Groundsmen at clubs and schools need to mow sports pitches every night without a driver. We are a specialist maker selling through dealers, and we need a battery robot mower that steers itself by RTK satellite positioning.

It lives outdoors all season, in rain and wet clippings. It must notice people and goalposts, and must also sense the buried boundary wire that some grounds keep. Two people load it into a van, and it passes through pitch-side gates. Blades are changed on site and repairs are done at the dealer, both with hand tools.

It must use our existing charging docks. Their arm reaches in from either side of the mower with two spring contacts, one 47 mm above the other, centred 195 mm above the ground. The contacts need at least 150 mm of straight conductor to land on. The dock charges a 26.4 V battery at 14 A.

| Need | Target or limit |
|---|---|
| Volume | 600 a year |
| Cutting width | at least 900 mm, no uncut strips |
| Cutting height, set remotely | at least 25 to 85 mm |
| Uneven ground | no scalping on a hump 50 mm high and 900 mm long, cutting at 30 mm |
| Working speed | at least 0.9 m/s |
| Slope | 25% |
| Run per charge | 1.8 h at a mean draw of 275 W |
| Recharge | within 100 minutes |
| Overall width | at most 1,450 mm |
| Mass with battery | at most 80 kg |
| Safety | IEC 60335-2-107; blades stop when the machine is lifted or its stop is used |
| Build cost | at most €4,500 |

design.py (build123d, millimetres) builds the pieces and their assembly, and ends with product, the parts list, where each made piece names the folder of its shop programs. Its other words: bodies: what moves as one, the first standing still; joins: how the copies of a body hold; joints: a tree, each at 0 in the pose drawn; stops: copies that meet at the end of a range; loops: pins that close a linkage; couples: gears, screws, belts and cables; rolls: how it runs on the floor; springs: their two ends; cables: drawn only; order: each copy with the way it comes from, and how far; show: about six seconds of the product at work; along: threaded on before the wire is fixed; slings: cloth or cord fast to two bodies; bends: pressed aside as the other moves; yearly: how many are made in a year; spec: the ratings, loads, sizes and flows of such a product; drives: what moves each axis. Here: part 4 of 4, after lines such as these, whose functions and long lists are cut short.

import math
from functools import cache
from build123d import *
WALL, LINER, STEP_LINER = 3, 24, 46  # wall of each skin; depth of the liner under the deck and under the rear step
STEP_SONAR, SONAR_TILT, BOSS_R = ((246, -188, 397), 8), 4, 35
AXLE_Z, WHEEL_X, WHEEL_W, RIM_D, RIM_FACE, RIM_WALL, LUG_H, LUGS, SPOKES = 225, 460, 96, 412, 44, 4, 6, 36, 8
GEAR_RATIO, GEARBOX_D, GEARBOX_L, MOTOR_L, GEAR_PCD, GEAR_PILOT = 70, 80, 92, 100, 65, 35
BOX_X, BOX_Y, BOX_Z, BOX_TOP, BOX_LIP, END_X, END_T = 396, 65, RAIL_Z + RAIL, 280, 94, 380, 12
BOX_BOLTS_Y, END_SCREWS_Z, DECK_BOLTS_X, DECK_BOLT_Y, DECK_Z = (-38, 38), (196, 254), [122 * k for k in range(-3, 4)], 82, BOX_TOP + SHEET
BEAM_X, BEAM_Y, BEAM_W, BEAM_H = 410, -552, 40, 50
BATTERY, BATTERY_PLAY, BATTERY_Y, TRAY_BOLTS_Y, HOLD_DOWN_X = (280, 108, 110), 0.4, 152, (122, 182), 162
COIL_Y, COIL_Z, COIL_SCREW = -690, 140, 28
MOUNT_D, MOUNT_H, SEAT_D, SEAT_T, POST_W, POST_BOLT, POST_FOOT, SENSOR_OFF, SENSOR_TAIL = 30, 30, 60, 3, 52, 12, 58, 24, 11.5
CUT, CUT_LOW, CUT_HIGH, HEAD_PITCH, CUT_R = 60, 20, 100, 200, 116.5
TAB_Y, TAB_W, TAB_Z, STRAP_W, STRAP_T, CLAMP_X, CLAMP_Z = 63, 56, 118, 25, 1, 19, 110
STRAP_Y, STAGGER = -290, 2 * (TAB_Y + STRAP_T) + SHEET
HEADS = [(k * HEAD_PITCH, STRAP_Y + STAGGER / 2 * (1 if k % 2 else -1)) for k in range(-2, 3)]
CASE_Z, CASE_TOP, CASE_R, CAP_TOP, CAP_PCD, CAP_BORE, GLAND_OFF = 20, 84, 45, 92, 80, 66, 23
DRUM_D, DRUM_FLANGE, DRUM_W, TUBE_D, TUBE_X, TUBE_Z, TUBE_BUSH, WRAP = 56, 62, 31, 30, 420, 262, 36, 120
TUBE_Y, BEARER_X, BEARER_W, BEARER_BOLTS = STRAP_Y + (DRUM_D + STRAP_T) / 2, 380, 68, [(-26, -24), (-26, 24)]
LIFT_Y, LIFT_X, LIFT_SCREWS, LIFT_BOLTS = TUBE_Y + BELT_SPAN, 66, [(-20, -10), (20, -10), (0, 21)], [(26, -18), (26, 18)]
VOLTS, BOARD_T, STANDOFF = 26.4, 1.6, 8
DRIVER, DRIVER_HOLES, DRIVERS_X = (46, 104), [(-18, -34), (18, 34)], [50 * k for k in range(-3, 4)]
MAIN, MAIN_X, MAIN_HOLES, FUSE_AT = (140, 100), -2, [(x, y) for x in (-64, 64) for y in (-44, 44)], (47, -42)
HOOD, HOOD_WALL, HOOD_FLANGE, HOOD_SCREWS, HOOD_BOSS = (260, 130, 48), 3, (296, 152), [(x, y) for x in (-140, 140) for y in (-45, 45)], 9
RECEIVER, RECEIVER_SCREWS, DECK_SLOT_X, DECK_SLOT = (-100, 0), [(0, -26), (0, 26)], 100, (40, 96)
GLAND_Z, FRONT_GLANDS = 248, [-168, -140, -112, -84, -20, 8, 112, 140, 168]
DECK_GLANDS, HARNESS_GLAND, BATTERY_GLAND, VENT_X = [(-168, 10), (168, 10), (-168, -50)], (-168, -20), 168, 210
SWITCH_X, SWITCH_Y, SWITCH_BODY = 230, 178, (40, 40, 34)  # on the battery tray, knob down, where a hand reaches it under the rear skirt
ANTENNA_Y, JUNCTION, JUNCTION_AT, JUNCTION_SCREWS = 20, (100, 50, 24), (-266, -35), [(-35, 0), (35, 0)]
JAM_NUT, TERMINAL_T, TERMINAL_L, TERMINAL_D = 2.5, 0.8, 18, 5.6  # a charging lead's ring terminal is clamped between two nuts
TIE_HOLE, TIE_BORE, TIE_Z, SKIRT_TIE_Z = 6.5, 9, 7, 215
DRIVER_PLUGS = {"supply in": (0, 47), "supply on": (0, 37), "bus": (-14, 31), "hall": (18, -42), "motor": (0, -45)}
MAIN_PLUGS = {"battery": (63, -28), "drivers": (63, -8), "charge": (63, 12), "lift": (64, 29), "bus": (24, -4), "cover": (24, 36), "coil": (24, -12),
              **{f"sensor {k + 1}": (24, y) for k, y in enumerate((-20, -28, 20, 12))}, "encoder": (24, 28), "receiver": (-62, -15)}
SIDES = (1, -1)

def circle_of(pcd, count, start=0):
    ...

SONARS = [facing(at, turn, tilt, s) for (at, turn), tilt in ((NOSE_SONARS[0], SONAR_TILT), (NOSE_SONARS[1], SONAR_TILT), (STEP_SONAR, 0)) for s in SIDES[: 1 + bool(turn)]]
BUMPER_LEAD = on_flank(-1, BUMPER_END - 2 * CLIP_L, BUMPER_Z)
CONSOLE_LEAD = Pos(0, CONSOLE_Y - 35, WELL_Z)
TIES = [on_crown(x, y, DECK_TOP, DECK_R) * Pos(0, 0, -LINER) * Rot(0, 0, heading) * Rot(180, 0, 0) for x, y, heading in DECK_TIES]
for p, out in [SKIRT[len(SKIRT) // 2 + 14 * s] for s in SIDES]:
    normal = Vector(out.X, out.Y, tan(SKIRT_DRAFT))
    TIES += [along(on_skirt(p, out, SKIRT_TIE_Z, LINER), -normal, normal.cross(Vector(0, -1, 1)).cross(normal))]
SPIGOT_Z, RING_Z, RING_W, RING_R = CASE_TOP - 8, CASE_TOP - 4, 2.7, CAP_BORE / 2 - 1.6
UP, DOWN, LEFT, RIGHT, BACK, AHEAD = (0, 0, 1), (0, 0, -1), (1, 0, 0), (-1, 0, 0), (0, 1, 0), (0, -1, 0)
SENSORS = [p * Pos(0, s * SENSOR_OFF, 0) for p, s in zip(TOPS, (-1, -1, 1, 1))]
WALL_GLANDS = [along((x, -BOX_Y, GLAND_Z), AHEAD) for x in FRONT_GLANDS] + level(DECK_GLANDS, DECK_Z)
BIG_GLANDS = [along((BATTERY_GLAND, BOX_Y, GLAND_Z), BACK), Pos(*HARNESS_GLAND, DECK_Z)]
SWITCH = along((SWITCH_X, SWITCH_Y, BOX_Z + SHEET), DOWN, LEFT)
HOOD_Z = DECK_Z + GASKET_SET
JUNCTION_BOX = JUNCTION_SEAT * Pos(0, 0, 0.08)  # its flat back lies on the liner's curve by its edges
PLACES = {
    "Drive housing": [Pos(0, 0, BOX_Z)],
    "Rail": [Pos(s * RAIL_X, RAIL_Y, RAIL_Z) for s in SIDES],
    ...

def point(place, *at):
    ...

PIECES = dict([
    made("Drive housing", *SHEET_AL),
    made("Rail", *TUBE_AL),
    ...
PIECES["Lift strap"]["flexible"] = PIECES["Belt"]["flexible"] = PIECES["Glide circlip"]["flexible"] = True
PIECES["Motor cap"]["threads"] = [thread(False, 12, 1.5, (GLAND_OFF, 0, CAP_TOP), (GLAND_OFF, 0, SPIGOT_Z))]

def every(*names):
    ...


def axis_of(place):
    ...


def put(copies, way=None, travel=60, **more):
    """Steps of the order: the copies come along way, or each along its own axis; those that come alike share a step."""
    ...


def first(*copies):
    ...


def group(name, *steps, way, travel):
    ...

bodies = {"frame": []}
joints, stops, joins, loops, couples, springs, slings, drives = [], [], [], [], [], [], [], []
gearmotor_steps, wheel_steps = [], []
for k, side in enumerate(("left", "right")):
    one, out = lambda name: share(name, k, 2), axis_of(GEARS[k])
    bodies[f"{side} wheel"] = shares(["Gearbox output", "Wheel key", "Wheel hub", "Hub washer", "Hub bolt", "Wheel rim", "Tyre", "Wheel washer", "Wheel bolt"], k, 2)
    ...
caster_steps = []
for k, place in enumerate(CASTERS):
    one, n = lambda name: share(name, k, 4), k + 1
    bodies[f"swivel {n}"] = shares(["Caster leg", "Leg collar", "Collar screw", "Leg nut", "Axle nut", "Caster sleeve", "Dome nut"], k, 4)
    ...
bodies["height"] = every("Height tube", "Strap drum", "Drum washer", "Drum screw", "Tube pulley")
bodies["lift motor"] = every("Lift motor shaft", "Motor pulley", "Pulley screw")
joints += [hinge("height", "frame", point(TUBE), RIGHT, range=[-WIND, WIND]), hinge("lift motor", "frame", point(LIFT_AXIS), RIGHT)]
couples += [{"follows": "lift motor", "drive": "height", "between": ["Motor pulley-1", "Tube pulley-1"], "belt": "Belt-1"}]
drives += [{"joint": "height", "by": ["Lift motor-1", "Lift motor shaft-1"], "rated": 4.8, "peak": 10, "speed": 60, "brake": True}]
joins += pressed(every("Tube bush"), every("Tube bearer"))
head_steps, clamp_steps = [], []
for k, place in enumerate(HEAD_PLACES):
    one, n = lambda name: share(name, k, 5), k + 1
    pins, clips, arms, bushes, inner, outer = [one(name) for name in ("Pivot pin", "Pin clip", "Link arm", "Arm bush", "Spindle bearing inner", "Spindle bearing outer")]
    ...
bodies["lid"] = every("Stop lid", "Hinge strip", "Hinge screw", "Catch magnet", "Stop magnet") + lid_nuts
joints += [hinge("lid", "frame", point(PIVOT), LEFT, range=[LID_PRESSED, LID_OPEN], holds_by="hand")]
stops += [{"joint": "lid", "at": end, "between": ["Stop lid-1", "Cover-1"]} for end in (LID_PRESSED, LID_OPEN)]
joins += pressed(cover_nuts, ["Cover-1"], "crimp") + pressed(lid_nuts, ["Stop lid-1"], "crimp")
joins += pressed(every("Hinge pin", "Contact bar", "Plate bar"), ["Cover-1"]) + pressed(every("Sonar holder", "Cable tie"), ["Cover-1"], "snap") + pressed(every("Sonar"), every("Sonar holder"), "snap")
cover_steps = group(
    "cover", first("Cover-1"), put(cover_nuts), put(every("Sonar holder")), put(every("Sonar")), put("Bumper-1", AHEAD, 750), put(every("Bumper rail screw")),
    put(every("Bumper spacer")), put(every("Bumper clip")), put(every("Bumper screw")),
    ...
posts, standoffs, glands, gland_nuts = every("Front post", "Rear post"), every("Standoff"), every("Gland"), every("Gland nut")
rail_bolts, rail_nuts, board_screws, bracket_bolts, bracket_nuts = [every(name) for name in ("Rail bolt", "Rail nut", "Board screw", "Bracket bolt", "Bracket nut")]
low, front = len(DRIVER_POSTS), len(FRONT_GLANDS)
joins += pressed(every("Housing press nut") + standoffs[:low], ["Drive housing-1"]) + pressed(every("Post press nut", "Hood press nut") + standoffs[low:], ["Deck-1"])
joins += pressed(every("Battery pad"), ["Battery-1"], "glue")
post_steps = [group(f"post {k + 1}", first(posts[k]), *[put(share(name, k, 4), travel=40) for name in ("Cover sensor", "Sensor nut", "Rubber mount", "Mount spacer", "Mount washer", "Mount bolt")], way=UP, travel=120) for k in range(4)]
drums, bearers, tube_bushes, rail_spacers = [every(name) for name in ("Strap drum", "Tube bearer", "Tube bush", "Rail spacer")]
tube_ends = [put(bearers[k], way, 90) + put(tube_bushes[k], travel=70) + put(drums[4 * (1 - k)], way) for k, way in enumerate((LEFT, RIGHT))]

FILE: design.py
# Threads without a nylon insert take medium threadlocker. The end plates and the screws that pierce the housing or its deck are
# bedded in sealant, which is not drawn
order = sum([
    first("Drive housing-1"), put(every("Housing press nut"), travel=20), put(standoffs[:low], DOWN, 20),
    put(every("Rail"), DOWN), put(rail_bolts[:4], travel=130), put(rail_spacers[:4]), put(rail_nuts[:4]),
    put("Battery tray-1"), put(rail_bolts[4:]), put(rail_spacers[4:]), put(rail_nuts[4:]),
    put("Frame plate-1", AHEAD, 550), put(every("Flange bolt"), travel=30), put(every("Flange nut"), travel=30), group("beam", first("Front beam-1"), put(every("Beam spacer")), way=AHEAD, travel=60),
    caster_steps,
    group("coil", first("Coil bracket-1"), put("Wire coil-1"), put(every("Coil screw")), way=AHEAD, travel=180),
    put(every("Beam bolt", "Corner bolt"), travel=110), put(every("Corner spacer")), put(every("Beam nut")),
    put(every("Driver board"), travel=120), put(board_screws[:low], travel=120),
    put(glands[:front] + ["Harness gland-1"], travel=20), put(gland_nuts[:front] + ["Harness gland nut-1"], travel=20), put("Main switch-1", UP, 40), put("Switch nut-1", travel=30),
    put("Vent-1", travel=20), put("Vent nut-1", travel=20), gearmotor_steps, put(every("End plate screw"), travel=30),
    group("lift", first("Lift bracket-1"), put(["Lift motor-1", "Lift motor shaft-1"], RIGHT), put(every("Lift motor screw")), way=UP, travel=150),
    put(bracket_bolts[8:]), put(bracket_nuts[8:]),
    group("height", first("Height tube-1"), put(drums[2], LEFT, 450), put("Tube pulley-1", LEFT, 380), put(drums[1], RIGHT, 260), tube_ends[1], way=UP, travel=80),
    put("Motor pulley-1"), put("Pulley screw-1"), put("Belt-1", LEFT, in_place="threaded"),  # over the tube's left end, which is still free
    put(drums[3], LEFT, 260), tube_ends[0], post_steps[0], post_steps[1], put(bracket_bolts[:8]), put(bracket_nuts[:8]),
    head_steps, put(every("Hanger bolt"), travel=30),
    put(every("Lift strap"), UP, in_place="wound"), put(every("Drum washer")), put(every("Drum screw"), travel=70),
    clamp_steps,
    put("Deck gasket-1"), put(every("Deck spacer")),
    group("deck", first("Deck-1"), put(every("Post press nut", "Hood press nut")), put(standoffs[low:], DOWN), put(glands[front:] + ["Harness gland-2"]), put(gland_nuts[front:] + ["Harness gland nut-2"]), way=UP, travel=60),
    put(every("Deck bolt")), put(["Main board-1", "RTK receiver-1"]), put(board_screws[low:]), put("Hood gasket-1"),
    group("hood", first("Hood-1"), put("Antenna-1"), put("Antenna nut-1"), way=UP, travel=60), put(every("Hood screw")),
    post_steps[2], post_steps[3], put(every("Post bolt")),
    put("Battery-1", travel=170), put(every("Battery pad")), put("Battery strap-1", travel=130), put(every("Battery bolt")), put(every("Battery nut")),
    wheel_steps, put(every("Cover seat")), cover_steps,
    put(every("Front sleeve", "Rear sleeve")), put(every("Cover washer")), put(every("Front cover bolt", "Rear cover bolt"), travel=80),
], [])

# Supply rails
#   26.4 V, 19.2 Ah battery -> main switch -> main board, 30 A fuse; the contact bars charge it with 14 A through the junction box and the charging relay,
#     which keeps them dead away from the dock.
#   26.4 V drive rail, limited to 24 A: behind the stop relay, whose coil the console's stop contact breaks, and the computer when the cover is lifted. It feeds
#     two driver boards for the wheel motors (9 A, 16 A peak), five for the cutters (2.5 A, 7 A peak) and the bridge for the lift motor (1 A, 3 A peak).
#     From it the wheels' driver boards open the holding brakes with 7 W each, then halve the voltage; when it is cut, the brakes close.
#     It runs from driver to driver through 30 A plugs. A resistor behind the stop contact charges it for 4 s before the relay closes.
#   26.4 V, 1 A fuse: the relays' coils, the four cover sensors and the drivers' logic, which brakes all seven motors by shorting them when the drive rail is cut.
#   5 V, 2 A from the main board's converter: receiver, console and sonars. 3.3 V, 0.5 A: the computer and the lift motor's encoder.
# The drivers, the sonars and the console talk on RS-485. The bumper, the wire coil, the cover sensors and the encoder each have an input on the main board;
# on the bumper's signal the mower backs away. There is no fan: the aluminium housing sheds the heat.
# A motor's cable also holds its Hall, brake or encoder cores, which branch off to their own plug; branches and plugs are not drawn
def lead(d, colour, *way):
    """A cable through points (x, y, z), (point, direction) or (point, direction, body); without a direction it runs smoothly on."""
    way = [p if isinstance(p[0], (tuple, list)) else (p, None) for p in way]
    at = [Vector(p[0]) for p in way]
    ways = [Vector(p[1]) if p[1] else (at[k + 1] - at[k]).normalized() + (at[k] - at[k - 1]).normalized() for k, p in enumerate(way)]
    through = [[(*p, "frame")[2], [round(v, 2) for v in a], [round(v, 3) for v in w.normalized()]] for p, a, w in zip(way, at, ways)]
    return {"d": d, "finish": f"{colour} rubber", "through": through}


def inward(place, *depths):
    """Points on a place's axis, for a cable that runs against its Z."""
    return [(point(place, 0, 0, -z), tuple(-v for v in axis_of(place))) for z in depths]


def back(way):
    return [(p, tuple(-v for v in d)) for p, d in way[::-1]]


def driver_plug(k, name, way=DOWN):
    return (DRIVERS_X[k] + DRIVER_PLUGS[name][0], DRIVER_PLUGS[name][1], BOX_Z + STANDOFF + BOARD_T), way


def main_terminal(name):
    """Up through the deck's slot into a terminal on the main board's edge."""
    x, y = MAIN_PLUGS[name]
    return [((DECK_SLOT_X - 4, y, BOX_TOP - 14), UP), ((MAIN_X + x + 7, y, BOX_TOP + STANDOFF + 4), RIGHT), ((MAIN_X + x, y, BOX_TOP + STANDOFF + BOARD_T), (-1, 0, -0.3))]


def main_plug(name):
    """Up through the deck's slot, over the terminals and down into a plug."""
    x, y = MAIN_PLUGS[name]
    return [((DECK_SLOT_X + 12, y, BOX_TOP - 8), UP), ((DECK_SLOT_X - 14, y, BOX_TOP + 38), RIGHT), ((MAIN_X + x + 26, y, BOX_TOP + 38), RIGHT), ((MAIN_X + x, y, BOX_TOP + STANDOFF + BOARD_T), DOWN)]


def wall_gland(k):
    return inward(WALL_GLANDS[k], -24, 9)


def socket_in(k, drop=0):
    """Along the liner into the k-th socket on the junction box's front."""
    return [(point(JUNCTION_BOX, 40 - 10 * k, -JUNCTION[1] / 2 - run, JUNCTION[2] / 2 + drop), BACK) for run in (25, 0)]


def tied(k, *ties):
    """Through these ties, as the k-th of the three leads that each can hold."""
    u, v = circle_of(TIE_BORE - 4.2, 3, 90)[k]
    return [(point(TIES[n], 0, u, TIE_Z + v), tuple(Plane(TIES[n]).x_dir)) for n in ties]


GREEN = "#14563c"
SWITCH_LEADS = [point(SWITCH, 0, y, -SWITCH_BODY[2]) for y in (-8, 8)]

cables = [
    lead(8, "red", ((BATTERY[0] / 2, SWITCH_LEADS[0][1], GLAND_Z), LEFT), (SWITCH_LEADS[0], DOWN)),
    lead(8, "red", (SWITCH_LEADS[1], UP), (200, 135, GLAND_Z), *inward(BIG_GLANDS[0], -25, 9), (140, 14, 234), *main_terminal("battery")),
    lead(7, "red", driver_plug(6, "supply in", UP), (132, 20, 222), *main_terminal("drivers")),
    lead(3, "grey", driver_plug(3, "bus", UP), (60, 5, 232), *main_plug("bus")),
    *[lead(d, colour, driver_plug(k, start, UP), (driver_plug(k, start)[0][0] + 25, (DRIVER_PLUGS[start][1] + DRIVER_PLUGS[end][1]) / 2, 208), driver_plug(k + 1, end))
      for k in range(6) for d, colour, start, end in ((7, "red", "supply in", "supply on"), (3, "grey", "bus", "bus"))],
    *[lead(6, "black", ((s * (END_X - GEARBOX_L - MOTOR_L), -29, AXLE_Z), (-s, 0, 0)), driver_plug(3 + 3 * s, "motor")) for s in SIDES],
    lead(5, "black", ((LIFT_X - 34, LIFT_Y + 14, GLAND_Z), RIGHT), *wall_gland(5), (30, 5, 244), ((68, 29, 240), LEFT), *main_terminal("lift")),
    lead(4, "light grey", ((0, COIL_Y - 11, COIL_Z + 22), UP), ((0, COIL_Y - 11, 208), UP), ((0, COIL_Y + 14, 232), BACK), ((0, BEAM_Y + 20, 232), BACK), (-80, -470, 229), ((-95, -400, 228), BACK),
         ((-95, -200, 228), BACK), *wall_gland(3), (-40, -20, 250), ((85, -12, 246), LEFT), *main_plug("coil")),
    lead(2.8, "black", ((0, ANTENNA_Y, HOOD_Z + HOOD[2] - 12), DOWN), ((-12, ANTENNA_Y, 310), RIGHT), ((RECEIVER[0] + 16, 12, 316), RIGHT), ((RECEIVER[0], 10, BOX_TOP + STANDOFF + 12), DOWN)),
    lead(4, "grey", ((RECEIVER[0], -15, BOX_TOP + STANDOFF + 12), UP), ((RECEIVER[0] + 18, -15, 316), LEFT), ((MAIN_X + MAIN_PLUGS["receiver"][0], -15, BOX_TOP + STANDOFF + BOARD_T), DOWN)),
]

# Cutter cables arch down to the heads; each strap runs from its drum to its head.
ARCHES = [[(-340, -335, 286), (-262, -250, 294), (-160, -140, 262)], [(-152, -182, 284)], [(23, -315, 294), (24, -240, 298), (-8, -150, 266)], [(180, -180, 286)], [(375, -335, 288), (272, -250, 294), (160, -140, 262)]]
for k, (gland_no, (x, y)) in enumerate(zip((1, 2, 4, 6, 7), HEADS)):
    head, r = f"head {k + 1}", (DRUM_D + STRAP_T) / 2
    rise = [((x + GLAND_OFF, y, CUT + z), UP, head) for z in (SPIGOT_Z, CAP_TOP + 24)]
    cables += [lead(5.5, GREEN, *rise, *ARCHES[k], *wall_gland(gland_no), driver_plug(k + 1, "motor"))]
    cables += [lead(STRAP_T, GREEN, ((x, TUBE_Y - r, TUBE_Z), DOWN, "height"), ((x, STRAP_Y, CUT + CLAMP_Z), DOWN, head))]

# Cover sensors, front and rear
for k, s in enumerate(SIDES):
    cables += [
        lead(3, "light grey", *inward(SENSORS[k], SENSOR_TAIL), (s * 330, -562, 240), (s * 312, -520, 234), ((s * 300, -440, 228), BACK), ((s * 300, -190, 228), BACK), (s * 215, -118, 238), *wall_gland(4 + 4 * s),
             (s * 140, -30 + 4 * s, 242), *[(60, -28, 244)] * (s < 0), *main_plug(f"sensor {k + 1}")),
        lead(3, "light grey", *inward(SENSORS[2 + k], SENSOR_TAIL), (s * 258, 116, 304), (s * 196, 55, 334), *inward(WALL_GLANDS[10 - k], -24, 8), ((s * 140, 12, 250), (-s, 0, 0)),
             *[((84, 12, 250), LEFT)] * (s < 0), *main_plug(f"sensor {k + 3}"))]

# Two trunk cables, each through a gland of its own, plug into the junction box: 2 x 2.5 mm2 for charging, and the signals. Their loop lets the cover be lifted to reach the plugs.
for d, colour, (x, y), wide, end in ((7, "red", HARNESS_GLAND, 0, main_terminal("charge")), (4.4, "grey", DECK_GLANDS[2], 14, main_plug("cover"))):
    to, (u, v, w) = end[0][0], point(JUNCTION_BOX, -10 - wide, JUNCTION[1] / 2, JUNCTION[2] / 2)
    loop = [((u, v, w), BACK), (-290, 26 + wide, 336), (-330 - wide, -8, 308), (-290, -46 - wide, 292), (x - 58, y - 6, 306), ((x - 24, y, 332), LEFT)]
    cables += [lead(d, colour, *loop, ((x, y, DECK_Z + 25), DOWN), ((x, y, DECK_Z - 9), DOWN), ((x + 28, y + 2, 246), LEFT), ((to[0] - 30, to[1], 241), LEFT), *end)]
NOSE_WAYS = [tied(0, 5, 6), [(300, -604, 276), *tied(1, 4, 5, 6)], [(-305, -590, 278), *tied(2, 6)]]
for sonar_at, way, k in zip(SONARS, NOSE_WAYS, (4, 5, 3)):
    cables += [lead(3.5, "black", *inward(sonar_at, 20, 64), *way, (socket_in(k)[0][0][0], -190, 320), *socket_in(k))]
for s, sonar_at, way, k in zip(SIDES, SONARS[3:], ([((215, -120, 312), RIGHT), ((-180, -120, 320), RIGHT)], [(-267, -112, 317)]), (8, 2)):
    cables += [lead(3.5, "black", *inward(sonar_at, 20), ((s * STEP_SONAR[0][0], -120, 358), DOWN), ((s * STEP_SONAR[0][0], -120, 335), DOWN), *way, *socket_in(k))]
for k, lug in enumerate(PLACES["Cable lug"]):
    pole, start = k % 2, (point(lug, TERMINAL_L - 6, 0, TERMINAL_D / 2), tuple(Plane(lug).x_dir))
    way = [*tied(pole, 7, 0, 1, 2), (-230, -190, 320 - 5 * pole)] if k < 2 else [*tied(pole, 8, 3), (-310, -200, 320 - 5 * pole)]
    cables += [lead(4, ("red", "black")[pole], start, *way, *socket_in(7 if k < 2 else 1, 5 * pole))]
cables += [
    lead(3.5, "black", *inward(BUMPER_LEAD, -6, LINER + 2), (-568, -205, 145), *tied(2, 8, 3), (-322, -200, 318), *socket_in(0)),
    lead(5, "black", *inward(CONSOLE_LEAD, 0, 30), (-90, 125, 340), (-200, 45, 352), (point(JUNCTION_BOX, -40, JUNCTION[1] / 2, JUNCTION[2] / 2), AHEAD)),
]

CUTTERS = [f"cutter {k + 1}" for k in range(len(HEADS))]
product = {
    "name": "RTK robotic turf mower with five floating cutter heads",
    "yearly": 600,
    "pieces": PIECES,
    "bodies": bodies,
    "joins": joins,
    "joints": joints,
    "stops": stops,
    "bends": [list(pair) for pair in zip(every("Catch magnet"), every("Bezel screw"))],
    "loops": loops,
    "couples": couples,
    "springs": springs,
    "slings": slings,
    "drives": drives,
    "rolls": {"along": list(AHEAD), "wheels": [["left wheel", "Tyre-1"], ["right wheel", "Tyre-2"], *[[f"caster {k}", f"Caster tyre-{k}"] for k in range(1, 5)]]},
    "cables": cables,
    "order": order,
    "show": [
        {"move": {"lid": 125}, "seconds": 0.8},
        {"move": {"lid": 0}, "seconds": 0.7},
        {"move": {"height": -60, **{c: 1440 for c in CUTTERS}}, "seconds": 1.2},
        {"move": {"roll": 900, **{c: 5760 for c in CUTTERS}}, "seconds": 2.5, "steady": True},
        {"move": {"height": 70, **{c: 6840 for c in CUTTERS}}, "seconds": 1.2},
    ],
    "spec": {"size": [1278, 1110, 515], "grams": 72400, "volts": VOLTS, "watts": 278.5, "run_hours": 1.8},
}
